# Flush ceiling fan with light

**Who and why**
- For flats with ceilings of about 2.6 m, where a hanging fan comes too low.
- Buyers want one fitting that cools and lights a bedroom or living room, and that looks like furniture, with a natural surface.

**Performance**
- At least 90 m³ of air a minute at top speed; reversible, six speeds.
- At most 45 W from the mains with the light off.
- At least 1,200 lm, dimmable, from warm to cool white.
- Works with our 433 MHz radio handset.

**Size and mass**
- At most 1,500 mm across and 350 mm high.
- Blades at most 300 mm below the ceiling, to stay 2.3 m above the floor.
- At most 5.2 kg, as one person lifts it overhead.

**Safety and strength**
- Household fan safety to IEC 60335-2-80, Class I.
- The suspension carries four times the fan's weight without yielding. A second, independent one catches a fall.
- A blade takes 50 N at its tip without lasting bend.

**Use**
- Dry rooms, 5 to 40 °C, 35 to 65 % humidity, often running all night.

**Fitting**
- 230 V, 50 Hz, from a three-core twisted cord about 6.5 mm across on the ceiling, or a cable from a ceiling outlet.
- Held by M6 anchors in 8 mm holes.
- One installer, with both hands free for wiring.
- The lamp cover comes off for cleaning without tools.

**Business**
- 50,000 a year.
- Factory cost at most €55, for a shelf price near €180.
- We are an appliance maker with joinery, plastics, electronics, machining, casting, press work and finishing in house. Trade suppliers cover forgings, extrusions, glass, rubber, springs, complete motors and catalogue parts.

**Design reasoning**

## What the room asks for

The air sets the sweep. Moving Q through a disc of area A takes at least 2ρQ³/A². For 1.5 m³/s (90 m³/min) that is 4.3 W at 1,320 mm, but 20 W at 900 mm, before blade losses. I take 1,320 mm and three blades.

The motor is to give 0.8 N m at 220 rpm: 0.8 × 23 rad/s = 18 W at the shaft.

At 6.0 kg the fan weighs 59 N, so the suspension must carry 236 N. I use 260 N.

## Main choices

| Choice | Taken | Rejected, and why |
|---|---|---|
| Sweep | 1,320 mm | 900 mm: needs 20 W in the air alone, more than the shaft gives |
| Motor | Brushless, direct drive | Capacitor motor: at about 30 % efficiency, 18 W of output takes 60 W |
| Rotor | Outside the stator | Inside: with the same 27 mm of teeth and shoes outside the gap, its radius falls from 65 mm to below 48 mm, and torque to about half |
| Voltage | 24 V from a bought supply | Mains drive: motor, shaft leads and light would all need mains insulation |
| Light's feed | Through a fixed hollow shaft | Turning shaft: needs slip rings |
| Blades | Carved solid spruce | Moulded plastic: lighter work for the factory, but not a natural surface |
| Magnets | Ferrite | Neodymium: would allow a smaller, lighter motor, but costs several times as much; the missed mass limit calls for it after all |

## A slow motor round a still shaft

The stator is 130 mm across with 12 wound teeth. Sixteen magnets turn round it with a 1 mm gap. At 220 rpm, eight pole pairs give only 29 Hz, so I accept cheap DC01 sheet, phosphate-coated, for the 30 laminations. Its losses are higher than electrical steel's and need measuring.

Two 6202 bearings carry the rotor. Its weight passes from the lower cover through four M4 screws to the upper cover, and from there to the upper bearing. A wave spring under the lower bearing takes up end play.

The shaft's 8 mm bore carries the motor, light and aerial leads. The three motor leads leave by a side hole above the stator.

## Hanging 6.0 kg overhead

From the ceiling down come a plate, a canopy with the mains parts, and a housing that covers the controller and motor. Then come the blades and the light. Mains stays between plate and canopy, each with its own earth stud.

The shaft hangs by an M14 nut in a die-cast bell. Six M5 screws hold the bell to the canopy. The nut has locking compound, with a thin second nut and a split pin above it. Four M4 screws join canopy and plate. Two of them enter L-slots with 2 mm pockets, so the fan hangs before anything is tightened.

A 3 mm steel rope runs from under the shaft's nut to a hook with its own anchor. A 110 mm fall releases 59 N × 0.11 m = 6.5 J. I estimate a peak of 3.6 kN, against 5.3 kN for the rope. The hook yields from about 0.6 kN, so it must be replaced after a fall. It may even open and let go: a closed eye with a snap link must take its place, on an M6 anchor, all able to hold the 3.6 kN. The rope must be shortened by the link's length, or the fall grows; whether link and slack still stow beside the power supply must be checked. The rope bypasses every joint above the shaft except the nut itself, so a second nut sits on top of the first. It is a thin one, 7 mm high, which leaves 4.5 mm between the bush in the shaft's end and the controller board; another full nut, 12.8 mm high, would push the shaft into the board.

## Wood that moves

The three roots form a hub 180 mm across and 34 mm thick, with 0.8 mm between neighbours for swelling. The blade is about 9 mm thick at mid-span, with 11° of pitch there. With 50 N at the tip, bending peaks near 250 mm radius: 50 × 394 / 1,340 mm³ ≈ 15 MPa, against about 70 MPa for clear spruce. Knots and slanting grain weaken it, so the boards' grade must still be set.

Each root has three M5 screws at uneven angles, so it fits one way up only. A steel plate spreads their force: 3 × 1,000 N / 1,900 mm² = 1.6 MPa. Disc springs should still press with about 500 N each when the root has dried 0.4 mm thinner.

## A light under a spinning hub

The blade screws' heads reach 6.9 mm below the hub, while the light pan's rim runs 3 mm below it. The pan's middle is therefore dished by 8 mm, which leaves 4.1 mm under the heads.

Warm and cool LEDs take about 18 W together. The board is FR4 bonded to an aluminium plate, which passes heat to the pan. Motor and light together draw 24 V × 1.35 A + 18 W = 50 W from the 60 W supply. Whether it may still give that in the closed canopy, in a room at 40 °C, is to be worked out from its derating curve.

The metal shells would screen an aerial, so it hangs below the shaft, inside the plastic diffuser.

## Making 50,000 a year

| Pieces | Material | Process | What it asks of the shape |
|---|---|---|---|
| Blades | Spruce | Routed both sides, varnished | Grain lengthwise; broad hollows |
| Canopy | DC01 | Deep-drawn, powder-coated | Outer radii of three thicknesses or more |
| Housing, light pan | 5052-O aluminium | Deep-drawn, powder-coated | The same |
| Ceiling plate | DC01 | Deep-drawn, zinc-plated | The same |
| Light holder, blade plates | DC01 | Stamped, zinc-plated | Drawn collars for the holder's threads |
| LED plate | 5052 aluminium | Stamped | Rounded corners |
| Carrier, two covers | A380 | Die-cast; covers turned; all drilled | Draft, even walls, stock on seats |
| Shaft | 11SMnPb30 | Turned, milled, ground | Seats reached from each end |
| Spacers, rotor ring | S235 tube | Sawn; spacers ground, ring turned | Plain rings |
| Laminations | DC01 | Punched, coated | One outline |
| Insulators; magnet cage | PBT-GF30 V0; PP-GF30 | Moulded | Draft on cheeks, liners and pegs |
| Controller case; diffuser | PC-ABS V0; PC | Moulded | Draft; slides for the diffuser's slots |
| Boards | FR4 | Etched, machine-placed | Parts on one side |

The cost aim favours drawn shells over castings, and ferrite magnets. Carving is the expensive step: each minute on 150,000 blades costs 2,500 machine hours a year.

Bearings, magnets, springs, power supply, terminals, rope, aerial and fasteners are bought.

## From bench to ceiling

1. Rivet the stack, fit the insulators and wind the coils. Press the stack and both bearings onto the shaft.
2. Set the magnet cage and the ring on the lower cover, bond in the magnets and lay in the wave spring. Slide both covers over the bearings and screw them together.
3. Add spacer, carrier, rope eye, both nuts and pin above; spacer, light holder and nut below.
4. Screw on housing and canopy. Fit the controller through the hatch in both floors, then the power supply.
5. On site, fix plate and hook, hang the fan on its rope and wire it. Lift, twist and lower it onto two screws, then add the other two.
6. Fit blades, pan and LED plate, and twist on the diffuser.

## Check against the brief

| Target | Verdict |
|---|---|
| 90 m³/min | To be tested as mounted; estimate 110 in the open, which the ceiling about 0.2 m above the blades will lower |
| Six speeds, reverse, handset | To be tested; firmware and radio range are untried |
| 45 W | To be tested; 32 W at the motor, about 37 W from the mains |
| 1,200 lm, dimmable, warm to cool | To be tested; estimate 1,500 lm; LED temperature also open |
| 1,500 mm across | Met: 1,320 mm |
| 350 mm high | Met: 310 mm |
| Blades within 300 mm of the ceiling | Met: about 245 mm |
| 5.2 kg | **Missed: about 6.0 kg**; solid wood and a large ferrite motor are the price of look and cost. Housing and light pan are aluminium, as steel would add 0.42 kg. To lose the other 0.8 kg, the motor must shrink, with neodymium magnets; what that saves and costs is to be worked out |
| IEC 60335-2-80, Class I | To be tested |
| Four times the weight | To be tested; estimate 90 MPa in the ceiling plate at 260 N |
| Second suspension | **Missed**: it has its own rope and anchor, and a second nut backs the shaft nut that it shares, but the hook yields at about a sixth of the estimated peak; the catch is to be tested with the hook changed |
| 50 N at the tip | To be tested; a 2 mm blade plate would yield near 66 N, a margin of 1.3 where I would like 1.5. At 2.5 mm it should hold to 66 × 1.25² = 103 N, a margin of 2 |
| Climate, running all night | To be tested, above all the blade joints |
| Cord or outlet cable | Met: side notch and 30 mm hole |
| M6 anchors | Met for the plate: two 7 mm slots; whether one in an 8 mm hole holds the rope's 3.6 kN is to be tested |
| One installer, hands free | Met in layout; the excess mass makes the lift harder, and whether the 0.6 mm aluminium housing takes the grip without a dent is to be tested |
| Cover off without tools | Met: 12° twist |
| 50,000 a year | Processes suit it; blades are weighed after varnishing and packed in sets that match within 2 g; router capacity must still be planned |
| €55 | Still to be costed before release; drawn shells and DC01 laminations serve it, but the aluminium shells, and the neodymium still needed to save mass, work against it |

## Open points

The model that follows still has the large ferrite motor and the open hook. No release before both are replaced, the fan weighs at most 5.2 kg, a drop test holds and the cost is worked out.

design.py (build123d, millimetres) builds the pieces and their assembly, and ends with product, the parts list, where each made piece names the folder of its shop programs. Its other words: bodies: what moves as one, the first standing still; joins: how the copies of a body hold; joints: a tree, each at 0 in the pose drawn; flexible: thin and springy; cables: drawn only; order: each copy with the way it comes from, and how far; show: about six seconds of the product at work; stands: false if it is held, hung or bolted down; mounted: what a wall, door or bench holds; set: formed after fitting; in_place: wound, tied or threaded where it sits; carries: the load of its use; yearly: how many are made in a year; spec: the ratings, loads, sizes and flows of such a product; turn: leaves its place by turning. Part 1 of 2:

FILE: design.py
"""Flush-mount ceiling fan: three carved blades, a brushless outer-rotor motor and an LED light."""
from math import cos, degrees, radians, sin, tan

from build123d import *


# They are weighed after the varnish and packed in sets that match within 2 g
SWEEP, BLADES, BLADE_TURN = 1320, 3, -38
HUB_D, HUB_H, HUB_ARC, SEAM_GAP = 180, 34, 18, 0.4
TIP_R, EDGE_R, BLEND_R = 16, 2, 30
LEADING = [(88, -47), (110, -43), (160, -50), (210, -60), (260, -67), (320, -72), (380, -71.5), (440, -68),
           (500, -62), (560, -54), (620, -43), (655, -35)]
TRAILING = [(84, 44), (105, 37), (128, 36), (160, 39), (210, 45), (260, 49.5), (320, 51.5), (380, 49.5),
            (440, 46.5), (500, 44), (560, 42.5), (620, 40.5), (655, 39)]
# Sections at even steps: height and pitch of the underside, height and pitch of the back
SECTIONS = [(-9, 0, 45, 0), (-7, 1, 43, 1.5), (-1.5, 8.5, 38, 5), (6, 13, 31, 9.5), (11.5, 12.5, 25, 10.5),
            (12.5, 11, 21.5, 11), (11.5, 11, 20.5, 11), (10, 11.5, 19, 11.5), (8.5, 12, 17.5, 12), (7.5, 13, 16.5, 13),
            (7, 13.5, 15.5, 13.5), (6.5, 14.5, 14.5, 14.5), (6, 15, 14, 15), (6, 16, 13.5, 16)]
SECTION_X, SECTION_STEP, FORM_HALF, ROOT_L, TIP_DROP = -25, 55, 100, 220, 10
CROWN = 4  # camber of the back
HUB_BORE, BLADE_BOLT_R, BLADE_BOLTS, BLADE_HOLE = 56, 52, (-40, 10, 40), 6  # uneven, so a root fits one way up only
BLADE_PLATE_W, BLADE_PLATE_T = 22, 2.5
DISC_SPRING = (18, 6.2, 0.7)  # pressed flat with 850 N; 500 N stay when the root has dried 0.4 thinner

# Canopy and housing, back to back
BODY_D, BODY_R, HOUSING_H, CANOPY_H = 165, 3, 146, 54
RUN_GAP, CEILING_GAP, BODY_TURN, SCREW_DROP = 3, 3, -63, 14
HOUSING_T, CANOPY_T, LOCK_SHIFT, LOCK_POCKET = 0.6, 1, 9, 2
HATCH, HATCH_R, CANOPY_EARTH = (120, 88), 20, (20, -58)  # the controller is reached through the hatch in both floors

# Twisted supply cord
CORD_ANGLE, CORD_DROP, CORD_D, CORD_LAY = 50, 13, 6.6, 45
CORD_BEND, CORD_END = (115, -8), (965, -262)
GROMMET_HOLE, GROMMET_D, GROMMET_LIP, CORD_SLOT = 10, 14, 1.5, 9

# Ceiling plate and what it carries
PLATE_D, PLATE_H, PLATE_T, PLATE_R = 161, 25, 2, 6
RIVET_NUT_D, RIVET_NUT_L, RIVET_NUT_LIP = 6, 9, 0.5  # the canopy passes their lips with 0.4 a side
ANCHOR_Y, ANCHOR_SLOT = 52, (22, 7)  # slots for two M6 anchors
NOTCH_X, NOTCH, NOTCH_R, PLATE_EARTH = 78, (16, 36), 3, (-28, 30)
OUTLET_D = 30  # lets a cable in from an outlet in the ceiling
CLAMP_X, CLAMP_PITCH, CLAMP_BASE_T, CLAMP_H = 50, 18, 2, 8
CLAMP_GAP = (6, 4.8)  # 0.75 lower than the three cores
BLOCK_X, BLOCK, WAY_PITCH = -34, (20, 32, 14), 11

# Safety rope, from the motor's shaft to a hook that has its own anchor in the ceiling
HOOK_AT, HOOK_ANGLE, HOOK_TURN, HOOK_HOLE, HOOK_COLLAR = 56, 6, -135, 22, 18
HOOK_D, HOOK_R, HOOK_DROP, HOOK_GAP = 6, 8, 16, 8
EYE_D, EYE_BORE, EYE_T, EYE_CRANK, EYE_SHANK, ROPE_D = 26, 14.5, 3, 17.5, 25, 4

# Motor carrier, a die-cast bell with a flange
CARRIER_H, CARRIER_T, CARRIER_HUB, CARRIER_KNEE = 82, 2, (18, 6), (69, 51)  # hub and knee as (r, z)
FLANGE_R, FLANGE_T, GATE_FLAT, CARRIER_BOLT_R, VENT_R, VENT_D = 79, 3, 77.5, 73, 42, 32
CASE_SEAT, POST_TAP, POST_DRILL = 45, 9, 11  # posts for the controller, tapped M3

# Power supply and controller
SUPPLY, SUPPLY_X, EAR_Y, EAR_L, EAR_T = (52, 87, 29.5), -14, 50, 12, 2
WALL, DRAFT = 2, 1  # of the mouldings
CASE, CASE_R, POST_D, POST_H, PLUG_HOLE = (80, 84, 24), 8, 7, 19, 20
BOARD, BOARD_BOLT, HARNESS_HOLE = (72, 76, 1.6), (30, 32), 12
SUPPLY_PLUG, MOTOR_PLUG, LAMP_PLUG, AERIAL_PLUG = (24, 0), (0, 13), (0, -13), (-30.5, -13)
AERIAL_D, AERIAL_L, AERIAL_DROP = 5, 25, 6  # under the shaft, where only the diffuser is round it

# Stator: 12 teeth; 140 turns a tooth, in star, give 220 rpm and 0.8 N m at 24 V and 1.35 A
STATOR_D, SHEETS, SHEET_T, AIR_GAP = 130, 30, 0.5, 1
TEETH, TOOTH_W, YOKE, SHOE, SHOE_W = 12, 10, 38, 60.5, 29
RIVET_R, WINDOW_R, WINDOW_D = 20, 21, 14
LINER, LINER_DEPTH, CHEEK_H, CHEEK_W, COIL_BUILD = 1.2, 7, 6, 26, 4

# Rotor: 16 magnets, north and south in turn, in a ring between two covers
MOTOR_D, MOTOR_H, RING_BORE, TIE_R, TIES = 150, 52, 144, 68.5, 4
POLES, MAGNET_ARC, MAGNET_H, GLUE = 16, 16.5, 20, 0.05
CAGE_D, CAGE_BORE, CAGE_RIB, RIB_PITCH, CAGE_PEG = 143.4, 128, (4, 1, 3), 5.8, (66, 4.8)
CAGE_FLAT, CAGE_TURN = CAGE_D / 2 - 1, 180 / TIES  # the flat keeps the gate's vestige off the ring, midway between two notches
WEB, RIM_H, RIM_T, SPIGOT_H, SPIGOT_D = 3, 9, 5, 5, RING_BORE - 0.1
BOSS_D, BOSS_H, LIP_D, PAD_H = 42, 8, 27, 11
CAST_DRAFT, CAST_R, CAST_STOCK, EDGE_BREAK, LEAD_IN = 3, 1.5, 0.4, 0.3, 0.8
BEARING_BORE, BEARING_D, BEARING_W, INNER_RING_D = 15, 35, 11, 21.4  # ball bearing 6202
COVER_SEAT = BEARING_D + 0.01  # H7: the covers slide on, and the wave spring loads both outer rings
SPRING_GAP, SPRING_T, SPRING_SQUEEZE = 2, 0.4, 0.2

# Fixed hollow shaft
SHAFT_BORE, THREAD_D, FLAT, KEY_PLAY, SIDE_HOLE = 8, 14, 6, 0.15, 6  # both ends M14 x 1.5
LOWER_THREAD, UPPER_THREAD, NUT_H, BACKUP_NUT_H, PIN_HOLE, PIN_RISE = 18, 40, 12.8, 7, 3.2, 2
NECK_D, SEAT_D, LEAD_D, KNURL_D, COLLAR_D = 14.8, BEARING_BORE + 0.01, 19.5, 20, 21  # seats m5
SHAFT_CHAMFER = 1
SPACER_D, SPACER_WALL, NIP = 21.3, 2.6, 0.5  # half-inch pipe

# Light
PAN_D, PAN_H, PAN_R = 178, 26, 3.5
DIFFUSER_SHOWN, DIFFUSER_D, DIFFUSER_R = 41, 175, 3
DIFFUSER_LEAD = (1.2, 2)  # chamfer that finds the pan
PAN_T, DISH, DISH_R, LAND_R = 0.8, 8, 67, 79
HOLDER_R, HOLDER_T, COLLAR_H, LAMP_HOLE, LAMP_BOLT_R = 48, 2.5, 1.5, 28, 32
LED_PLATE_D, LED_PLATE_T, LED_BOARD_D, LED_BOARD_T, LED_PLUG = 132, 1.5, 128, 1, (-26, 0)
TONGUES, TONGUE_W, TONGUE_R = 4, 12, 87.5
TWIST, FINGER, DETENT, SLOT_PLAY = 12, 3, 0.8, 0.3

# Small bought parts
WASHER_T, LUG_T, BUSH_SQUEEZE = 0.5, 0.8, 0.4

# Levels above the diffuser's face
PAN_Z = DIFFUSER_SHOWN + PAN_H
HUB_Z = PAN_Z + RUN_GAP
MOTOR_Z = HUB_Z + HUB_H
SEAM_Z = MOTOR_Z + RUN_GAP + HOUSING_H
CEILING_Z = SEAM_Z + CANOPY_H + CEILING_GAP
CARRIER_Z = SEAM_Z - HOUSING_T - CARRIER_H
HOLDER_Z = PAN_Z - DISH + HOLDER_T
STACK = SHEETS * SHEET_T
STACK_Z = MOTOR_Z + (MOTOR_H - STACK) / 2
POCKET = WEB - BOSS_H
LOWER_BEARING_Z = MOTOR_Z + POCKET + SPRING_GAP
UPPER_BEARING_Z = MOTOR_Z + MOTOR_H - POCKET - BEARING_W
SHAFT_Z = HOLDER_Z + NIP - LOWER_THREAD
SHAFT_L = CARRIER_Z - NIP + UPPER_THREAD - SHAFT_Z
SPACER_L = CARRIER_Z - UPPER_BEARING_Z - BEARING_W
LIGHT_SPACER_L = LOWER_BEARING_Z - HOLDER_Z
SIDE_HOLE_Z = (STACK_Z + STACK + UPPER_BEARING_Z) / 2
NUT_Z = CARRIER_Z + CARRIER_HUB[1] + EYE_T
PIN_Z = NUT_Z + NUT_H + BACKUP_NUT_H + PIN_RISE
RING_H = MOTOR_H - 2 * RIM_H
CAGE_T = (RING_H - MAGNET_H) / 2 - SPIGOT_H
TONGUE_Z = PAN_Z - DISH - PAN_T
DIFFUSER_H = TONGUE_Z + FINGER

CLEAR = {3: 3.4, 4: 4.5, 5: 5.5}
HEADS = {3: (5.6, 2.4), 4: (8, 3.1), 5: (9.5, 3.7)}
UP, DOWN = (Align.CENTER, Align.CENTER, Align.MIN), (Align.CENTER, Align.CENTER, Align.MAX)


def polar(r, angle, *z):
    return (r * cos(radians(angle)), r * sin(radians(angle)), *z)


def around(count, start=0):
    return [start + k * 360 / count for k in range(count)]


def corners(x, y):
    return [(x, y), (-x, y), (-x, -y), (x, -y)]


def slope(angle):
    return tan(radians(angle))


# Hole patterns
CARRIER_BOLTS, BOARD_BOLTS = [polar(CARRIER_BOLT_R, a) for a in around(6)], corners(*BOARD_BOLT)
EARS = [(SUPPLY_X, y) for y in (EAR_Y, -EAR_Y)]
CLAMP_BOLTS = [(CLAMP_X, y * CLAMP_PITCH / 2) for y in (1, -1)]
BLOCK_BOLTS = [(BLOCK_X, y * WAY_PITCH / 2) for y in (1, -1)]
LAMP_BOLTS = [polar(LAMP_BOLT_R, a) for a in around(3)]
ROOT_BOLTS = [polar(BLADE_BOLT_R, a) for a in BLADE_BOLTS]
PAD_BOLTS = [polar(BLADE_BOLT_R, b + a) for b in around(BLADES) for a in BLADE_BOLTS]
TIE_BOLTS = [polar(TIE_R, a) for a in around(TIES)]
RIVETS, WINDOWS = [polar(RIVET_R, a) for a in around(3)], [polar(WINDOW_R, a) for a in around(3, 60)]
FLOOR_HOLES = [(CARRIER_BOLTS, CLEAR[5])]
CANOPY_HOLES = FLOOR_HOLES + [([CANOPY_EARTH, *EARS], 4)]
PLATE_HOLES = [(CLAMP_BOLTS + BLOCK_BOLTS, 3), ([PLATE_EARTH], 4), ([(0, 0)], OUTLET_D), ([polar(HOOK_AT, CORD_ANGLE - HOOK_ANGLE)], HOOK_HOLE)]
LAMP_HOLES = [(LAMP_BOLTS, CLEAR[4]), ([(0, 0)], LAMP_HOLE)]
LAMINATION_HOLES = [([(0, 0)], KNURL_D - 0.1), (RIVETS, 4.1), (WINDOWS, WINDOW_D)]


def drilled(part, holes):
    """The part with through holes along z, given as (places, diameter)."""
    with BuildPart() as piece:
        add(part)
        for places, d in holes:
            with Locations(places):
                Hole(d / 2)
    return piece.part


def ring(outer, bore, height, edge=0):
    with BuildPart() as piece:
        Cylinder(outer / 2, height, align=UP)
        Hole(bore / 2)
        if edge:
            chamfer(piece.edges().filter_by(GeomType.CIRCLE), edge)
    return piece.part


def drawn(outside, thickness, radius):
    """A deep-drawn shell, open toward +z, from its outer line (r, z)."""
    with BuildPart() as shell:
        with BuildSketch(Plane.XZ):
            with BuildLine():
                FilletPolyline(outside, radius=radius)
                offset(amount=thickness, side=Side.LEFT)
            make_face()
        revolve()
    return shell.part


def cup(d, height):
    return [(0, 0), (d / 2, 0), (d / 2, height)]


def keyhole():
    """The D hole that keys the carrier and the light holder to the shaft's flats."""
    with BuildSketch() as hole:
        Circle(THREAD_D / 2 + KEY_PLAY)
        split(bisect_by=Plane.YZ.offset(FLAT + KEY_PLAY), keep=Keep.BOTTOM)
    return hole.sketch


# ---- Blades ----

def blade_form():
    """The twisted slab between the blade's flat underside and its crowned back."""
    with BuildPart() as form:
        for k, (under, under_pitch, back, back_pitch) in enumerate(SECTIONS):
            a, b = FORM_HALF * slope(under_pitch), FORM_HALF * slope(back_pitch)
            high, low = (-FORM_HALF, back + b - CROWN), (FORM_HALF, back - b - CROWN)
            with BuildSketch(Plane.YZ.offset(SECTION_X + k * SECTION_STEP)):
                with BuildLine():
                    Polyline(high, (-FORM_HALF, under + a), (FORM_HALF, under - a), low)
                    Spline(high, (0, back), low)
                make_face()
        loft()
    return form.part


def blade_blank():
    """The blade's outline, cut square through the board; its root is a third of a ring, less room to swell."""
    half, apex = 180 / BLADES - degrees(2 * SEAM_GAP / HUB_D), SEAM_GAP / sin(radians(180 / BLADES))
    with BuildPart() as blank:
        with BuildSketch(Plane.XY.offset(-TIP_DROP)):
            with BuildLine():
                for edge, side in ((LEADING, -1), (TRAILING, 1)):
                    hub = CenterArc((0, 0), HUB_D / 2, side * half, -side * HUB_ARC)
                    Spline(hub @ 1, *edge, tangents=(hub % 1, Vector(edge[-1]) - Vector(edge[-2])), tangent_scalars=(1, 1))
                ThreePointArc(LEADING[-1], (SWEEP / 2, 0), TRAILING[-1])
                Polyline(polar(HUB_D / 2, -half), (apex, 0), polar(HUB_D / 2, half))
            make_face()
            Circle(HUB_BORE / 2, mode=Mode.SUBTRACT)
        extrude(amount=TIP_DROP + HUB_H, dir=(0, 0, 1))
        fillet(blank.edges().filter_by(Axis.Z).sort_by(Axis.X)[-2:], TIP_R)
    return blank.part


def upright(part):
    return [f for f in part.faces() if abs(f.normal_at().Z) < 0.01]


def make_blade():
    with BuildPart() as blade:
        add(blade_blank())
        Box(2 * ROOT_L, 2 * FORM_HALF, TIP_DROP, align=DOWN, mode=Mode.SUBTRACT)
        add(blade_form(), mode=Mode.INTERSECT)
        fillet(blade.edges() - [e for f in upright(blade) for e in f.edges()], BLEND_R)
        fillet([e for f in upright(blade) if f.center().X > HUB_D / 4 for e in f.edges() if abs((e % 0.5).Z) < 0.9], EDGE_R)
    return drilled(blade.part, [(ROOT_BOLTS, BLADE_HOLE)])


def blade_plate_outline():
    with BuildSketch() as plate:
        SlotArc(Edge.make_circle(BLADE_BOLT_R, start_angle=BLADE_BOLTS[0], end_angle=BLADE_BOLTS[-1]), BLADE_PLATE_W)
    return plate.sketch


def make_blade_plate():
    with BuildPart() as plate:
        extrude(blade_plate_outline(), BLADE_PLATE_T, dir=(0, 0, 1))
    return drilled(plate.part, [(ROOT_BOLTS, CLEAR[5])])


# ---- Mount and housing ----

def make_ceiling_plate():
    with BuildPart() as plate:
        add(drawn(cup(PLATE_D, PLATE_H), PLATE_T, PLATE_R))
        with BuildSketch():
            with Locations((0, ANCHOR_Y), (0, -ANCHOR_Y)):
                SlotOverall(*ANCHOR_SLOT, rotation=90)
            with Locations((NOTCH_X, 0)):  # lets the cord in
                RectangleRounded(*NOTCH, NOTCH_R)
        extrude(amount=PLATE_H, mode=Mode.SUBTRACT)
        for angle in around(4, CORD_ANGLE):
            with Locations(Plane(polar(PLATE_D / 2, angle, CEILING_GAP + SCREW_DROP), z_dir=polar(1, angle, 0))):
                Hole(RIVET_NUT_D / 2, 2 * PLATE_T)
    return drilled(plate.part, PLATE_HOLES)


def lock_slot():
    """Corners (across, up, radius) of the slot that hangs the canopy on an M4 screw: up, along, and down into a pocket."""
    w, top = CLEAR[4] / 2, CANOPY_H + 3
    seat = CANOPY_H - SCREW_DROP + 2
    lip, low = seat - LOCK_POCKET, seat - LOCK_POCKET - CLEAR[4]
    return [(-w, low, 2), (LOCK_SHIFT + w, low, 2), (LOCK_SHIFT + w, top, 1), (LOCK_SHIFT - w, top, 1),
            (LOCK_SHIFT - w, lip, 1), (w, lip, 0.5), (w, seat, 1), (-w, seat, 1)]


def cord_slot():
    """Opens the cord's hole to the rim, so that the canopy comes down and leaves the cord on the ceiling plate."""
    w, low, top = CORD_SLOT / 2, CANOPY_H - CORD_DROP, CANOPY_H + 3
    return [(-w, low, 1), (w, low, 1), (w, top, 1), (-w, top, 1)]


def floor_pan(height, thickness):
    """The drawn cup of canopy and housing, with the hatch in its floor."""
    with BuildPart() as pan:
        add(drawn(cup(BODY_D, height), thickness, BODY_R))
        with BuildSketch():
            RectangleRounded(*HATCH, HATCH_R)
        extrude(amount=thickness, mode=Mode.SUBTRACT)
    return pan.part


def make_canopy():
    with BuildPart() as canopy:
        add(floor_pan(CANOPY_H, CANOPY_T))
        for angle, slot in ((0, lock_slot()), (180, lock_slot()), (CORD_ANGLE, cord_slot())):
            with BuildSketch(Plane(polar(BODY_D / 2, angle, 0), x_dir=polar(1, angle + 90, 0), z_dir=polar(1, angle, 0))):
                with BuildLine():
                    FilletPolyline([p[:2] for p in slot], radius=[p[2] for p in slot], close=True)
                make_face()
            extrude(amount=BODY_R, both=True, mode=Mode.SUBTRACT)
        for angle, drop, d in canopy_wall_holes():
            with Locations(Plane(polar(BODY_D / 2, angle, CANOPY_H - drop), z_dir=polar(1, angle, 0))):
                Hole(d / 2, BODY_R)
    return drilled(canopy.part, CANOPY_HOLES)


def canopy_wall_holes():
    """Angle, drop and diameter: two screws that lock the twist, and the cord."""
    return [(90, SCREW_DROP, CLEAR[4]), (270, SCREW_DROP, CLEAR[4]), (CORD_ANGLE, CORD_DROP, GROMMET_HOLE)]


def make_housing():
    return drilled(floor_pan(HOUSING_H, HOUSING_T), FLOOR_HOLES)


def carrier_body(inset):
    """The bell as a solid; with the wall as inset, the room inside it."""
    s, (hub_r, hub_h), (knee_r, knee_z) = slope(CAST_DRAFT / 2), CARRIER_HUB, CARRIER_KNEE
    under, lift = CARRIER_H - FLANGE_T, inset * 2 ** 0.5
    if inset:
        line = [(0, hub_h), (hub_r + hub_h - lift, hub_h), (knee_r - inset, knee_z + lift - inset),
                (knee_r - inset + s * (CARRIER_H - knee_z), CARRIER_H)]
    else:
        line = [(0, 0), (hub_r, 0), CARRIER_KNEE, (knee_r + s * (under - knee_z), under), (FLANGE_R - s * FLANGE_T, under), (FLANGE_R, CARRIER_H)]
    with BuildPart() as bell:
        with BuildSketch(Plane.XZ) as section:
            Polygon(*line, (0, CARRIER_H), align=None)
            fillet([v for v in section.vertices() if v.X > 1 and v.Y < CARRIER_H - 1], CAST_R)
        revolve()
        if not inset:
            with Locations([(*p, CARRIER_H) for p in CARRIER_BOLTS]):
                Cone(5 - s * PAD_H, 5, PAD_H, align=DOWN)
            split(bisect_by=Plane.ZX.offset(GATE_FLAT), keep=Keep.BOTTOM)
    return bell.part


def carrier_casting():
    s = slope(CAST_DRAFT)
    with BuildPart() as carrier:
        add(carrier_body(0))
        with Locations([(*p, CASE_SEAT) for p in BOARD_BOLTS]):  # posts for the controller
            posts = Cone(POST_D / 2 + s * CASE_SEAT / 2, POST_D / 2, CASE_SEAT, align=DOWN, mode=Mode.PRIVATE)
        add(carrier_body(CARRIER_T) - posts, mode=Mode.SUBTRACT)
        with PolarLocations(VENT_R, 4):
            Cone(VENT_D / 2 - s * CASE_SEAT, VENT_D / 2, CASE_SEAT, align=UP, mode=Mode.SUBTRACT)
        extrude(keyhole(), CARRIER_HUB[1], taper=-CAST_DRAFT, mode=Mode.SUBTRACT)
        with Locations([(*p, CARRIER_H) for p in CARRIER_BOLTS]):  # cored leads for the drill
            Cone(1.4, 2, PAD_H, align=DOWN, mode=Mode.SUBTRACT)
    return carrier.part


def make_carrier():
    with BuildPart() as carrier:
        add(carrier_casting())
        with Locations([(*p, CASE_SEAT) for p in BOARD_BOLTS]):  # tapped M3
            Hole(1.5, POST_TAP)
            Hole(1.25, POST_DRILL)
        with Locations([(*p, CARRIER_H) for p in CARRIER_BOLTS]):  # tapped M5
            Hole(2.5, PAD_H)
    return carrier.part

# ---- Motor ----

def shaft_steps():
    """Diameter of each step, and where it ends above the shaft's lower end."""
    steps = [(THREAD_D, HOLDER_Z + NIP), (NECK_D, LOWER_BEARING_Z - 1), (SEAT_D, LOWER_BEARING_Z + BEARING_W),
             (COLLAR_D, STACK_Z), (KNURL_D, STACK_Z + STACK), (LEAD_D, UPPER_BEARING_Z),
             (SEAT_D, UPPER_BEARING_Z + BEARING_W + 1), (NECK_D, CARRIER_Z - NIP), (THREAD_D, SHAFT_Z + SHAFT_L)]
    return [(d, z - SHAFT_Z) for d, z in steps]

def make_shaft():
    with BuildPart() as shaft:
        start = 0
        for d, end in shaft_steps():
            with Locations((0, 0, start)):
                Cylinder(d / 2, end - start, align=UP)
            start = end
        ends = shaft.edges().filter_by(GeomType.CIRCLE).sort_by(Axis.Z)
        chamfer([ends[0], ends[-1]], SHAFT_CHAMFER)
        Hole(SHAFT_BORE / 2)
        for z, length in ((0, LOWER_THREAD), (SHAFT_L - UPPER_THREAD, UPPER_THREAD)):
            with Locations((FLAT, 0, z)):
                Box(THREAD_D, THREAD_D, length, align=(Align.MIN, Align.CENTER, Align.MIN), mode=Mode.SUBTRACT)
        with Locations(Plane.YZ.shift_origin((0, 0, SIDE_HOLE_Z - SHAFT_Z))):
            Cylinder(SIDE_HOLE / 2, LEAD_D, align=UP, mode=Mode.SUBTRACT)
        with Locations(Plane.YZ.shift_origin((0, 0, PIN_Z - SHAFT_Z))):
            Hole(PIN_HOLE / 2)
    return shaft.part


def make_spacer(length):
    """Carries a shaft nut's force from the carrier or the light holder to a bearing's inner ring."""
    return ring(SPACER_D, SPACER_D - 2 * SPACER_WALL, length)


def lamination_outline():
    with BuildSketch() as sheet:
        RegularPolygon(YOKE, TEETH, major_radius=False, rotation=180 / TEETH)
        with PolarLocations(0, TEETH):
            Rectangle(SHOE, TOOTH_W, align=(Align.MIN, Align.CENTER))
        with PolarLocations(SHOE, TEETH):
            Rectangle(TOOTH_W, SHOE_W, align=(Align.MIN, Align.CENTER))
        Circle(STATOR_D / 2, mode=Mode.INTERSECT)
    return sheet.sketch


def make_lamination():
    with BuildPart() as sheet:
        extrude(lamination_outline(), SHEET_T)
    return drilled(sheet.part, LAMINATION_HOLES)


def make_insulator():
    """Twelve half bobbins on a ring: saddles over the teeth, cheeks for the coils, liners in the slots."""
    with BuildSketch() as cheeks:
        RegularPolygon(YOKE + LINER, TEETH, major_radius=False, rotation=180 / TEETH)
        RegularPolygon(YOKE - LINER / 2, TEETH, major_radius=False, rotation=180 / TEETH, mode=Mode.SUBTRACT)
        with PolarLocations(SHOE - LINER / 2, TEETH):
            Rectangle(LINER, CHEEK_W)
    with BuildSketch() as saddles:
        with PolarLocations((YOKE + SHOE) / 2, TEETH):
            Rectangle(SHOE - YOKE - LINER, TOOTH_W + 2 * LINER)
    with BuildSketch() as liners:
        add([cheeks.sketch, saddles.sketch])
        add(lamination_outline(), mode=Mode.SUBTRACT)
    with BuildPart() as insulator:
        extrude(cheeks.sketch, CHEEK_H, taper=DRAFT / 2)
        extrude(saddles.sketch, LINER)
        extrude([-f for f in liners.faces()], LINER_DEPTH, taper=DRAFT / 2)
    return insulator.part


def make_coil():
    with BuildPart() as coil:
        with BuildSketch(Plane.YZ.offset(YOKE + LINER)):
            core = Rectangle(TOOTH_W + 2 * LINER, STACK + 2 * LINER)
            offset(amount=COIL_BUILD)
            add(core, mode=Mode.SUBTRACT)
        extrude(amount=SHOE - YOKE - 2 * LINER)
    return coil.part


def make_rotor_ring():
    return ring(MOTOR_D, RING_BORE, RING_H, EDGE_BREAK)


def make_magnet():
    inner = STATOR_D / 2 + AIR_GAP
    with BuildPart() as magnet:
        with BuildSketch(Plane.XZ.rotated((0, 0, -MAGNET_ARC / 2))):
            with Locations((inner, 0)):
                Rectangle(RING_BORE / 2 - GLUE - inner, MAGNET_H, align=(Align.MIN, Align.CENTER))
        revolve(revolution_arc=MAGNET_ARC)
    return magnet.part


def make_magnet_cage():
    """Sets the magnets' height and pitch. Its pegs straddle the lower cover's bosses, so the through-screws meet gaps."""
    with BuildPart() as cage:
        add(ring(CAGE_D, CAGE_BORE, CAGE_T))
        with Locations((0, 0, CAGE_T)), PolarLocations(TIE_R, POLES, CAGE_TURN), GridLocations(0, RIB_PITCH, 1, 2):
            Box(*CAGE_RIB, align=UP)
        with PolarLocations(CAGE_PEG[0], TIES, CAGE_TURN), GridLocations(0, 2 * CAGE_PEG[1], 1, 2):
            Cone(0.8, 1, CAGE_RIB[2], align=DOWN)
        with BuildSketch():  # the through-screws pass in notches that are open to the rim
            with PolarLocations(TIE_R + CLEAR[4] / 2, TIES, CAGE_TURN):
                SlotCenterToCenter(CLEAR[4], CLEAR[4])
        extrude(amount=CAGE_T, mode=Mode.SUBTRACT)
        split(bisect_by=Plane.ZX.offset(CAGE_FLAT), keep=Keep.BOTTOM)
    return cage.part


def cover_outside():
    """The end cover's outer line (r, z), from the top of its bearing boss to the parting."""
    s, parting = slope(CAST_DRAFT / 2), RIM_H + CAST_STOCK
    return [(BOSS_D / 2 - s * BOSS_H, -BOSS_H), (BOSS_D / 2, 0), (MOTOR_D / 2 - s * parting, 0), (MOTOR_D / 2, parting)]


def cover_casting(pads):
    """An end cover as die-cast, its outer face at z = 0; pads: where the blades are screwed on."""
    s, top = slope(CAST_DRAFT), RIM_H + SPIGOT_H
    spigot, wall = RING_BORE / 2 + CAST_STOCK, MOTOR_D / 2 - RIM_T
    seat, lip = BEARING_D / 2 - CAST_STOCK, LIP_D / 2 - CAST_STOCK
    with BuildPart() as cover:
        with BuildSketch(Plane.XZ) as section:
            Polygon(*cover_outside(), (spigot + s * SPIGOT_H, RIM_H + CAST_STOCK), (spigot, top), (wall, top),
                    (wall - s * (top - WEB), WEB), (BOSS_D / 2 + s * (BOSS_H - WEB), WEB), (BOSS_D / 2, BOSS_H), (seat, BOSS_H),
                    (seat - s * BOSS_H, POCKET + CAST_STOCK), (lip, POCKET + CAST_STOCK), (lip - s * WEB, -BOSS_H), align=None)
            fillet([v for v in section.vertices() if v.Y == 0], CAST_R)
        revolve()
        for places, d, height in [(TIE_BOLTS, 4, top)] + [(pads, 5, PAD_H)] * bool(pads):
            with Locations([(*p, WEB / 2) for p in places]):
                Cone(d + s * height, d, height - WEB / 2, align=UP)
            with Locations(places):  # cored leads for the drill
                Cone(d / 2 - 0.75, d / 2 - 0.5, height, align=UP, mode=Mode.SUBTRACT)
        fillet([e for f in cover.faces().filter_by(Plane.XY).filter_by_position(Axis.Z, WEB - 0.1, WEB + 0.1) for e in f.edges()], CAST_R)
    return cover.part


def cover(pads, holes):
    """The casting with its bearing seat and spigot turned, each with a lead-in, and its holes drilled."""
    seat, spigot, top = COVER_SEAT / 2, SPIGOT_D / 2, RIM_H + SPIGOT_H
    with BuildPart() as piece:
        add(cover_casting(pads))
        with BuildSketch(Plane.XZ):
            Polygon((0, POCKET), (seat, POCKET), (seat, BOSS_H - LEAD_IN), (seat + LEAD_IN, BOSS_H), (0, BOSS_H), align=None)
            Polygon((spigot, RIM_H), (MOTOR_D, RIM_H), (MOTOR_D, top), (spigot - LEAD_IN, top), (spigot, top - LEAD_IN), align=None)
        revolve(mode=Mode.SUBTRACT)
    return drilled(piece.part, [([(0, 0)], LIP_D), *holes])


def make_upper_cover():
    return cover([], [(TIE_BOLTS, CLEAR[4])])


def make_lower_cover():
    return cover(PAD_BOLTS, [(TIE_BOLTS, 4), (PAD_BOLTS, 5)])


def make_wave_spring():
    """Three waves of strip, 3.2 high when free; they press with about 60 N and are drawn nearly as fitted."""
    rise = SPRING_GAP + SPRING_SQUEEZE - SPRING_T
    waves = [(a, rise * (1 + cos(radians(3 * a))) / 2 - SPRING_SQUEEZE) for a in around(24)]
    edges = [Edge.make_spline([Vector(polar(r, a, z)) for a, z in waves], periodic=True) for r in (LIP_D / 2 + 0.5, BEARING_D / 2 - 0.5)]
    return Solid.extrude(Face.make_surface_from_curves(*edges), (0, 0, SPRING_T))


# ---- Controller ----

def case_outside():
    """The case as a solid block; its rim is at z = 0. It is fitted rim down, as a hood over the board."""
    with BuildPart() as block:
        with BuildSketch(Plane.YX):
            RectangleRounded(CASE[1], CASE[0], CASE_R)
        extrude(amount=CASE[2], taper=DRAFT)
        fillet(block.faces().sort_by(Axis.Z)[0].edges(), 1.5 * WALL)
    return block.part


def make_case():
    floor = WALL - CASE[2]
    with BuildPart() as case:
        add(case_outside())
        with BuildSketch(Plane.YX):
            RectangleRounded(CASE[1] - 2 * WALL, CASE[0] - 2 * WALL, CASE_R - WALL)
        extrude(amount=-floor, taper=DRAFT, mode=Mode.SUBTRACT)
        with Locations([(x, y, floor) for x, y in BOARD_BOLTS]):
            Cone(POST_D / 2, POST_D / 2 - slope(DRAFT) * POST_H, POST_H, align=UP)
        fillet(case.faces().filter_by(Plane.XY).filter_by_position(Axis.Z, floor - 0.1, floor + 0.1).edges(), WALL / 2)
        with Locations([(x, y, -CASE[2]) for x, y in BOARD_BOLTS]):
            Cone(CLEAR[3] / 2, CLEAR[3] / 2 + slope(DRAFT / 2) * (WALL + POST_H), WALL + POST_H, align=UP, mode=Mode.SUBTRACT)
    return drilled(case.part, [([SUPPLY_PLUG], PLUG_HOLE)])


def make_controller_board():
    with BuildPart() as board:
        with BuildSketch():
            RectangleRounded(BOARD[0], BOARD[1], CASE_R - WALL)
        extrude(amount=BOARD[2])
    return drilled(board.part, [(BOARD_BOLTS, 3.2), ([(0, 0)], HARNESS_HOLE)])


# ---- Light ----

def holder_outline():
    with BuildSketch() as holder:
        RegularPolygon(HOLDER_R, 3)
        fillet(holder.vertices(), 8)
    return holder.sketch


def make_light_holder():
    with BuildPart() as holder:
        extrude(holder_outline(), HOLDER_T)
        extrude(keyhole(), HOLDER_T, mode=Mode.SUBTRACT)
        with Locations(LAMP_BOLTS):  # drawn collars, tapped M4
            Cylinder((4 + HOLDER_T) / 2, HOLDER_T + COLLAR_H, align=UP)
    return drilled(holder.part, [(LAMP_BOLTS, 4)])


def pan_line(height):
    return [(0, DISH), (DISH_R, DISH), (LAND_R, 0), (PAN_D / 2, 0), (PAN_D / 2, height)]


def make_light_pan():
    return drilled(drawn(pan_line(PAN_H), PAN_T, PAN_R), LAMP_HOLES)


def led_plate_outline():
    with BuildSketch() as plate:
        Circle(LED_PLATE_D / 2)
        with PolarLocations(TONGUE_R / 2, TONGUES, 180 / TONGUES):
            RectangleRounded(TONGUE_R, TONGUE_W, 1)
        fillet([v for v in plate.vertices() if Vector(v).length < LED_PLATE_D / 2 + 1], 5)
    return plate.sketch


def make_led_plate():
    with BuildPart() as plate:
        extrude(led_plate_outline(), LED_PLATE_T)
    return drilled(plate.part, LAMP_HOLES)


def make_led_board():
    with BuildPart() as board:
        Cylinder(LED_BOARD_D / 2, LED_BOARD_T, align=UP)
    return drilled(board.part, LAMP_HOLES)


def diffuser_body(inset):
    """The drum as a solid; with the wall as inset, the room inside it."""
    r, height = DIFFUSER_D / 2 - inset, DIFFUSER_H - inset
    with BuildPart() as drum:
        with Locations((0, 0, inset)):
            Cone(r - slope(DRAFT) * height, r, height, align=UP)
        fillet(drum.edges().sort_by(Axis.Z)[0], DIFFUSER_R - inset)
    return drum.part


def twist_slot(reach):
    """One L-slot of the twist lock. The tongue enters at +y, lifts the finger at its detent and stops at -y."""
    shift, half = TONGUE_R * sin(radians(TWIST / 2)), TONGUE_W / 2 + SLOT_PLAY
    low, gate = TONGUE_Z - LED_PLATE_T - SLOT_PLAY, shift - half - 0.5
    seat = half - shift
    with BuildPart() as slot:
        with BuildSketch(Plane.YZ.offset(DIFFUSER_D / 2 - 2 * WALL)):
            Polygon((-shift - half, low), (shift + half + 0.5, low), (shift + half + 0.5, DIFFUSER_H), (gate, DIFFUSER_H),
                    (gate, TONGUE_Z), (seat + 2, TONGUE_Z - DETENT), (seat + 1.5, TONGUE_Z - DETENT), (seat, TONGUE_Z),
                    (-shift - half, TONGUE_Z), align=None)
        extrude(amount=reach)
    return slot.part


def make_diffuser():
    with BuildPart() as diffuser:
        add(diffuser_body(0))
        rim = diffuser.faces().sort_by(Axis.Z)[-1]
        chamfer(rim.edges(), *DIFFUSER_LEAD, reference=rim)
        add(diffuser_body(WALL), mode=Mode.SUBTRACT)
        with PolarLocations(0, TONGUES):
            add(twist_slot(3 * WALL), mode=Mode.SUBTRACT)
    return diffuser.part


# ---- Bought parts ----

def make_screw(d, length):
    """Pan head, cross recess."""
    head, high = HEADS[d]
    with BuildPart() as screw:
        Cylinder(head / 2, high, align=UP)
        fillet(screw.edges().sort_by(Axis.Z)[-1], high / 2)
        Cylinder(d / 2, length, align=DOWN)
        with Locations(Pos(0, 0, high), Pos(0, 0, high) * Rot(0, 0, 90)):
            Box(head / 2, d / 5, high / 2, align=DOWN, mode=Mode.SUBTRACT)
    return screw.part


def make_cover_screw():
    with BuildPart() as screw:
        Cylinder(3.5, 4, align=UP)
        Cylinder(2, 50, align=DOWN)
        with BuildSketch(Plane.XY.offset(4)):
            RegularPolygon(1.5, 6, major_radius=False)
        extrude(amount=-2.2, mode=Mode.SUBTRACT)
    return screw.part


def make_nut(d, flats, height, insert=0):
    """insert: the height of a lock nut's nylon collar."""
    with BuildPart() as nut:
        with BuildSketch():
            RegularPolygon(flats / 2, 6, major_radius=False)
        extrude(amount=height)
        if insert:
            with Locations((0, 0, height)):
                Cone(0.47 * flats, 0.4 * flats, insert, align=UP)
        Hole(d / 2)
    return nut.part


def make_rivet_nut():
    """As set, with its bulb behind the sheet."""
    with BuildPart() as nut:
        Cone(3.5, 3, RIVET_NUT_LIP, align=UP)
        Cylinder(RIVET_NUT_D / 2, RIVET_NUT_L, align=DOWN)
        with Locations((0, 0, -PLATE_T - 0.1)):
            Cylinder(4, 1.5, align=DOWN)
        Hole(2)
    return nut.part


def make_rivet():
    with BuildPart() as rivet:
        Cylinder(2, STACK, align=DOWN)
        with Locations(Pos(0, 0, 0), Pos(0, 0, -STACK) * Rot(180, 0, 0)):
            Cone(3.5, 1.5, 2.4, align=UP)
    return rivet.part


def make_lug():
    with BuildPart() as lug:
        add(ring(8, 4.3, LUG_T))
        with Locations((3, 0, 0)):
            Box(5, 3, LUG_T, align=(Align.MIN, Align.CENTER, Align.MIN))
        with Locations((10, 0, 1.8)):
            Cylinder(1.8, 7, rotation=(0, 90, 0))
    return lug.part


EYE_BEND = Pos(EYE_CRANK, 0, EYE_T / 2) * Rot(0, 45, 0)  # z runs along the rope eye's shank


def make_rope_eye():
    with BuildPart() as eye:
        Cylinder(EYE_D / 2, EYE_T, align=UP)
        Box(EYE_CRANK, 10, EYE_T, align=(Align.MIN, Align.CENTER, Align.MIN))
        with Locations(EYE_BEND):
            Cylinder(EYE_T / 2, 10, rotation=(90, 0, 0))
            Box(EYE_T, 10, 8, align=UP)
        with Locations(EYE_BEND * Pos(0, 0, EYE_SHANK)):
            Cylinder(3.5, EYE_SHANK - 6, align=DOWN)
    return drilled(eye.part, [([(0, 0)], EYE_BORE)])


def make_ceiling_hook():
    """From its collar down; like the plate's two anchors, its sleeve in the ceiling is left out"""
    with BuildPart() as hook:
        with BuildLine(Plane.XZ):
            Line((0, 0), (0, -HOOK_DROP))
            CenterArc((HOOK_R, -HOOK_DROP), HOOK_R, 180, 180)
            Line((2 * HOOK_R, -HOOK_DROP), (2 * HOOK_R, -HOOK_GAP))
        with BuildSketch():
            Circle(HOOK_D / 2)
        sweep()
        Cylinder(HOOK_COLLAR / 2, 1.5, align=DOWN)
    return hook.part


def make_split_pin():
    """Along x, with its legs spread on the shaft's flat."""
    d = PIN_HOLE - 0.3
    with BuildPart() as pin:
        Cylinder(d / 2, THREAD_D + 1, rotation=(0, 90, 0))
        with Locations((-THREAD_D / 2 - d, 0, -d / 2)):
            add(ring(2 * d, d, d))
        with Locations([Pos(THREAD_D / 2, 0) * Rot(0, 0, a) for a in (-60, 60)]):
            Box(9, d / 2, d - 0.5, align=(Align.MIN, Align.CENTER, Align.CENTER))
    return pin.part


def make_grommet():
    """U-shaped: its legs line the cord's slot up to the canopy's rim, at -x."""
    leg = (Align.MAX, Align.CENTER, Align.CENTER)
    with BuildPart() as grommet:
        Cylinder(GROMMET_HOLE / 2, CANOPY_T)
        Box(CORD_DROP, CORD_SLOT, CANOPY_T, align=leg)
        with Locations([(0, 0, side * (CANOPY_T + GROMMET_LIP) / 2) for side in (1, -1)]):
            Cylinder(GROMMET_D / 2, GROMMET_LIP)
            Box(CORD_DROP, GROMMET_D, GROMMET_LIP, align=leg)
        Hole(CORD_D / 2)
        Box(GROMMET_D, CORD_D, GROMMET_D, align=leg, mode=Mode.SUBTRACT)
    return grommet.part


def make_bush(hole):
    """A rubber bush, squeezed into a hole of the shaft."""
    with BuildPart() as bush:
        Cylinder((hole + BUSH_SQUEEZE) / 2, 6, align=DOWN)
        Cylinder(hole / 2 + 1, 1, align=UP)
        Hole(hole / 2 - 0.6)
    return bush.part


def make_clamp_base():
    """Keeps the clamped cores off the steel."""
    with BuildPart() as base:
        Box(16, CLAMP_PITCH + 8, CLAMP_BASE_T, align=UP)
    return drilled(Pos(CLAMP_X, 0) * base.part, [(CLAMP_BOLTS, CLEAR[3])])


def make_cord_clamp():
    with BuildPart() as clamp:
        Box(8, CLAMP_PITCH + 8, CLAMP_H, align=UP)
        Box(8, *CLAMP_GAP, align=UP, mode=Mode.SUBTRACT)
    return drilled(Pos(CLAMP_X, 0) * clamp.part, [(CLAMP_BOLTS, CLEAR[3])])


def make_terminal_block():
    with BuildPart() as block:
        Box(*BLOCK, align=UP)
        with Locations((0, 0, BLOCK[2] / 2)), GridLocations(BLOCK[0], WAY_PITCH, 2, 3):
            Cylinder(2, 8, rotation=(0, 90, 0), mode=Mode.SUBTRACT)
        with Locations((0, 0, BLOCK[2])), GridLocations(BLOCK[0] / 2, WAY_PITCH, 2, 3):
            Hole(2, 3)
    return drilled(Pos(BLOCK_X, 0) * block.part, [(BLOCK_BOLTS, CLEAR[3])])


def make_power_supply():
    with BuildPart() as supply:
        with Locations((SUPPLY_X, 0)):
            Box(*SUPPLY, align=UP)
            Box(SUPPLY[0], 2 * EAR_Y + EAR_L, EAR_T, align=UP)
    return drilled(supply.part, [(EARS, CLEAR[4])])


# ---- Places ----

FLIP = Rot(180, 0, 0)
FIXED, ROTOR = Rot(0, 0, BODY_TURN), Rot(0, 0, BLADE_TURN)
CORD_WAY = Rot(0, 0, BODY_TURN + CORD_ANGLE)
PLATE = CORD_WAY * Pos(0, 0, CEILING_Z) * FLIP
CANOPY = FIXED * Pos(0, 0, SEAM_Z)
CARRIER = FIXED * Pos(0, 0, CARRIER_Z)
CONTROLLER = CARRIER * Pos(0, 0, CASE_SEAT)
CASE_TOP = CONTROLLER * Pos(0, 0, BOARD[2] + POST_H + WALL)
LAMP = FIXED * Pos(0, 0, PAN_Z) * FLIP
LED_BOARD = LAMP * Pos(0, 0, DISH + PAN_T + LED_PLATE_T)
STATOR = FIXED * Pos(0, 0, STACK_Z + STACK / 2)
ROOTS = [ROTOR * Rot(0, 0, a) * Pos(0, 0, HUB_Z) for a in around(BLADES)]
ROOT_SEATS = [root * Pos(*p, -BLADE_PLATE_T) * FLIP for root in ROOTS for p in ROOT_BOLTS]
EARTHS = [place * Rot(0, 0, 180) for place in (PLATE * Pos(*PLATE_EARTH, PLATE_T), CANOPY * Pos(*CANOPY_EARTH, CANOPY_T))]

HOOK = FIXED * Pos(polar(HOOK_AT, HOOK_ANGLE, CEILING_Z)) * Rot(0, 0, HOOK_TURN)
BOWL = HOOK * Pos(HOOK_R, 0, -HOOK_DROP)
EYE_SAG = ((HOOK_R - HOOK_D / 2) ** 2 - (EYE_T / 2) ** 2) ** 0.5 + EYE_BORE / 2
EYES = [BOWL * Plane((EYE_T / 2, 0, -EYE_SAG), x_dir=(0, -1, 0), z_dir=(-1, 0, 0)).location, CARRIER * Pos(0, 0, CARRIER_HUB[1])]
AERIAL = FIXED * Pos(0, AERIAL_D / 2, SHAFT_Z - AERIAL_DROP)

CORD_Z = SEAM_Z + CANOPY_H - CORD_DROP


def on_wall(angle, r, drop):
    """A place on the canopy's wall, z pointing outward."""
    return CANOPY * Rot(0, 0, angle) * Pos(r, 0, CANOPY_H - drop) * Rot(0, 90, 0)


# ---- Wiring ----

def at(place, *points):
    return [(place * Pos(*p)).position for p in points]


def wire(d, colour, points):
    """A lead through the points, heading from each one's neighbour before to its neighbour after."""
    last = len(points) - 1
    return {"d": d, "finish": f"{colour} plastic", "through": [
        ["frame", list(p), list((points[min(k + 1, last)] - points[max(k - 1, 0)]).normalized())] for k, p in enumerate(points)]}


def cord_core(way):
    """One core of the twisted supply cord, from the ceiling through grommet and clamp to its terminal."""
    start, end = Vector(*CORD_BEND, CORD_Z + 4), Vector(*CORD_END, CORD_Z + 8)
    run, count = Plane(start, z_dir=end - start), int(4 * (end - start).length / CORD_LAY)
    twisted = [tuple(run.from_local_coords(polar(1.7, 90 * k + 120 * way, k * CORD_LAY / 4))) for k in range(count, -1, -1)]
    y, z = polar(1.7, 90 + 120 * way)
    return (at(CORD_WAY, *twisted, *[(BODY_D / 2 + x, y, CORD_Z + z) for x in (10, 0, -8)])
            + at(PLATE, *[(CLAMP_X + x, -y, PLATE_T + CLAMP_BASE_T + 3 - z) for x in (8, 0, -8)],
                 *[(BLOCK_X + x, way * WAY_PITCH, PLATE_T + BLOCK[2] / 2) for x in (30, 16, 6)]))


def from_block(way):
    return at(PLATE, *[(BLOCK_X - x, way * WAY_PITCH, PLATE_T + BLOCK[2] / 2) for x in (6, 16)])


def slack(r, z):
    """A loop out and back beside the supply, which lets the fan hang on its rope while it is wired."""
    out, back = [polar(r, a, z) for a in range(205, 100, -30)], [polar(r, a, z - 14) for a in range(115, 240, 30)]
    return at(CANOPY, *out, polar(r, 100, z - 7), *back)


def to_lug(place):
    return at(place, (20, 0, 3), (13, 0, 1.8))


def from_eye(place):
    return at(place * EYE_BEND, (0, 0, EYE_SHANK), (0, 0, EYE_SHANK + 6))


def down_the_shaft(px, py, angle, to_z):
    """From a pin of the controller, through its middle and down the shaft's bore, to one side of the split pin."""
    x, y = polar(2.6, angle)
    return (at(CONTROLLER, (px, py, BOARD[2]), (px, py, 10), ((px + x) / 2, (py + y) / 2, 14), (x, y, 8), (x, y, -4))
            + at(FIXED, (x, y, SHAFT_Z + SHAFT_L - 3), polar(3.2, angle, PIN_Z), (x, y, NUT_Z), (x, y, to_z + 6), (x, y, to_z + 3)))


def onto_coil(tooth, r):
    return at(STATOR, *[polar(r - 4 * k, tooth * 360 / TEETH, STACK / 2 + LINER + COIL_BUILD + 2.5 * k) for k in (1, 0)])


def wiring():
    """Cord, safety rope, mains and earth leads, 24 V, aerial, the three phases in star, and a pair for each colour of light.
    Mains stays between plate and canopy, each earthed by its own stud; all below them is on the supply's isolated 24 V.
    Leads are drawn through the shaft before their plugs' housings are fitted."""
    mains = [(SUPPLY_X + 6 * way, -SUPPLY[1] / 2, CANOPY_T + 20) for way in (-1, 1)]
    leads = [wire(3, "#b5a584", cord_core(way)) for way in (-1, 0, 1)]
    rope = at(CANOPY, (46, 52, 24), (57, 44, 17), (58, 22, 9), (54, 4, -4), (50, 0, -30))
    leads.append(wire(ROPE_D, "grey", from_eye(EYES[0]) + rope + from_eye(EYES[1])[::-1]))  # covered steel rope, shorter than the leads
    for way, colour, (x, y, z) in zip((-1, 0), ("brown", "blue"), mains):
        leads.append(wire(2, colour, from_block(way) + slack(66 + 2 * way, 33 + 2 * way)
                          + at(CANOPY, (x - 4, y - 15, z), (x, y - 6, z), (x, y, z))))
    leads.append(wire(2, "green", from_block(1) + to_lug(EARTHS[0])))
    leads.append(wire(2, "green", from_block(1) + slack(68, 35) + at(CANOPY, (-14, -64, 12)) + to_lug(EARTHS[1])))
    for pin, colour in ((1, "red"), (-1, "black")):
        x, y, side = SUPPLY_PLUG[0], 2 * pin, SUPPLY_X + SUPPLY[0] / 2
        loop = [(side, y, 24), (side + 10, y, 24), (42, y - 22, 22 + pin), (30, y - 36, 14 + pin), (x - 2, y - 14, 8 + pin), (x, y, -2)]
        leads.append(wire(1.6, colour, at(CANOPY, *loop) + at(CONTROLLER, (x, y, 16), (x, y, BOARD[2]))))
    leads.append(wire(1.1, "grey", down_the_shaft(*AERIAL_PLUG, 135, SHAFT_Z - 4) + at(AERIAL, (0, 0, 0))))  # coaxial
    for phase, colour in enumerate(("red", "yellow", "blue")):
        y, z = 1.5 * (phase - 1), SIDE_HOLE_Z
        leads.append(wire(1.4, colour, down_the_shaft(MOTOR_PLUG[0] + 2.5 * (phase - 1), MOTOR_PLUG[1], 45 + 30 * phase, z)
                          + at(FIXED, (5, y, z), (LEAD_D / 2 + 2, y, z), polar(30, 30 * (phase - 1), z + 1)) + onto_coil(phase - 1, YOKE + 5)))
    for tooth in range(-1, TEETH - 4):  # each phase runs on to every third coil
        link = at(STATOR, *[polar(YOKE + 9 + 3 * (tooth % 3), (tooth + k) * 360 / TEETH, STACK / 2 + CHEEK_H + 0.5) for k in (1, 2)])
        leads.append(wire(0.7, "#b87333", onto_coil(tooth, SHOE - 8)[1:] + link + onto_coil(tooth + 3, YOKE + 5)[1:]))
    for tooth in (TEETH - 4, TEETH - 3):  # star point
        link = at(STATOR, polar(SHOE - 4, (tooth + 0.5) * 360 / TEETH, STACK / 2 + CHEEK_H))
        leads.append(wire(0.7, "#b87333", onto_coil(tooth, SHOE - 4)[1:] + link + onto_coil(tooth + 1, SHOE - 4)[1:]))
    for s, colour in zip((-3, -1, 1, 3), ("white", "red", "orange", "yellow")):
        leads.append(wire(1.4, colour, down_the_shaft(LAMP_PLUG[0] + s, LAMP_PLUG[1], 15 * s - 90, SHAFT_Z - 6)
                          + at(LED_BOARD, (-9, s + 3, 22), (-16, s, 14), (-18, s, 4), (LED_PLUG[0], s, LED_BOARD_T + 1))))
    return leads


# ---- Words for the product's description ----

def copies(name, count):
    return [f"{name}-{k + 1}" for k in range(count)]


def put(names, way=1, travel=40):
    """A step of assembly: from above (1), from below (-1), or along a vector."""
    return {"put": names if isinstance(names, list) else [names], "from": [0, 0, way] if way in (1, -1) else list(way), "travel": travel}


def made(material, finish, name):
    return {name: {"folder": name.lower().replace(" ", "_"), "material": material, "finish": finish}}


def bought(size, *names):
    return {name: {"bought": size} for name in names}


GREY = "#6f7573 paint"
PLATE_STUD_COPIES = ["Earth stud-1", *copies("Block stud", 2), *copies("Clamp stud", 2)]
CANOPY_STUD_COPIES = ["Earth stud-2", *copies("Supply stud", 2)]
OUTWARD = [polar(1, BODY_TURN + a, 0) for a in around(4)]
HOOK_WAY = BODY_TURN + HOOK_TURN

if __name__ == "__main__":
    blade, blade_plate, lamination, insulator = make_blade(), make_blade_plate(), make_lamination(), make_insulator()
    coil, magnet, rivet, rivet_nut = make_coil(), make_magnet(), make_rivet(), make_rivet_nut()
    lug, eye, end_bush, disc_spring = make_lug(), make_rope_eye(), make_bush(SHAFT_BORE), ring(*DISC_SPRING)
    inner_ring = ring(INNER_RING_D, BEARING_BORE, BEARING_W, EDGE_BREAK)
    outer_ring = ring(BEARING_D, INNER_RING_D + 0.4, BEARING_W, EDGE_BREAK)
    shaft_nut, lock_nut, plate_nut = make_nut(THREAD_D, 21, NUT_H), make_nut(4, 7, 3.2, 1.8), make_nut(3, 5.5, 2.4, 1.6)
    stud, block_stud, clamp_stud = Cylinder(2, 12, align=UP), Cylinder(1.5, 22, align=UP), Cylinder(1.5, 18, align=UP)
    earth_nut, washer4, washer5 = make_nut(4, 7, 3.2), ring(9, 4.3, WASHER_T), ring(10, 5.3, WASHER_T)
    canopy_screw, light_screw, carrier_screw = make_screw(4, 12), make_screw(4, 8), make_screw(5, 12)
    blade_screw, board_screw, tie_screw = make_screw(5, 45), make_screw(3, 30), make_cover_screw()
    over_washer, sheets = Pos(0, 0, WASHER_T), (PLATE_T, CANOPY_T)
    assembly = Compound(children=[
        PLATE * make_ceiling_plate(),  # Ceiling plate-1
        *[on_wall(a, PLATE_D / 2, SCREW_DROP) * rivet_nut for a in around(4)],  # Rivet nut
        PLATE * Pos(0, 0, PLATE_T) * make_terminal_block(),  # Terminal block-1
        *[PLATE * Pos(*p) * block_stud for p in BLOCK_BOLTS],  # Block stud
        *[PLATE * Pos(*p, PLATE_T + BLOCK[2]) * plate_nut for p in BLOCK_BOLTS],  # Block nut
        PLATE * Pos(0, 0, PLATE_T) * make_clamp_base(),  # Clamp base-1
        PLATE * Pos(0, 0, PLATE_T + CLAMP_BASE_T) * make_cord_clamp(),  # Cord clamp-1
        *[PLATE * Pos(*p) * clamp_stud for p in CLAMP_BOLTS],  # Clamp stud
        *[PLATE * Pos(*p, PLATE_T + CLAMP_BASE_T + CLAMP_H) * plate_nut for p in CLAMP_BOLTS],  # Clamp nut
        *[place * Pos(0, 0, -t) * stud for place, t in zip(EARTHS, sheets)],  # Earth stud
        *[place * lug for place in EARTHS],  # Earth lug
        *[place * Pos(0, 0, LUG_T) * washer4 for place in EARTHS],  # Earth washer
        *[place * Pos(0, 0, LUG_T) * over_washer * earth_nut for place in EARTHS],  # Earth nut
        HOOK * make_ceiling_hook(),  # Ceiling hook-1
        *[place * eye for place in EYES],  # Rope eye
        CANOPY * make_canopy(),  # Canopy-1
        *[on_wall(a, BODY_D / 2, SCREW_DROP) * washer4 for a in around(4)],  # Canopy washer
        *[on_wall(a, BODY_D / 2, SCREW_DROP) * over_washer * canopy_screw for a in around(4)],  # Canopy screw
        on_wall(CORD_ANGLE, BODY_D / 2 - 0.6, CORD_DROP) * make_grommet(),  # Grommet-1
        CANOPY * FLIP * make_housing(),  # Housing-1
        CANOPY * Pos(0, 0, CANOPY_T) * make_power_supply(),  # Power supply-1
        *[CANOPY * Pos(*p) * stud for p in EARS],  # Supply stud
        *[CANOPY * Pos(*p, CANOPY_T + EAR_T) * lock_nut for p in EARS],  # Supply nut
        CASE_TOP * Pos(0, 0, -CASE[2]) * FLIP * make_case(),  # Controller case-1
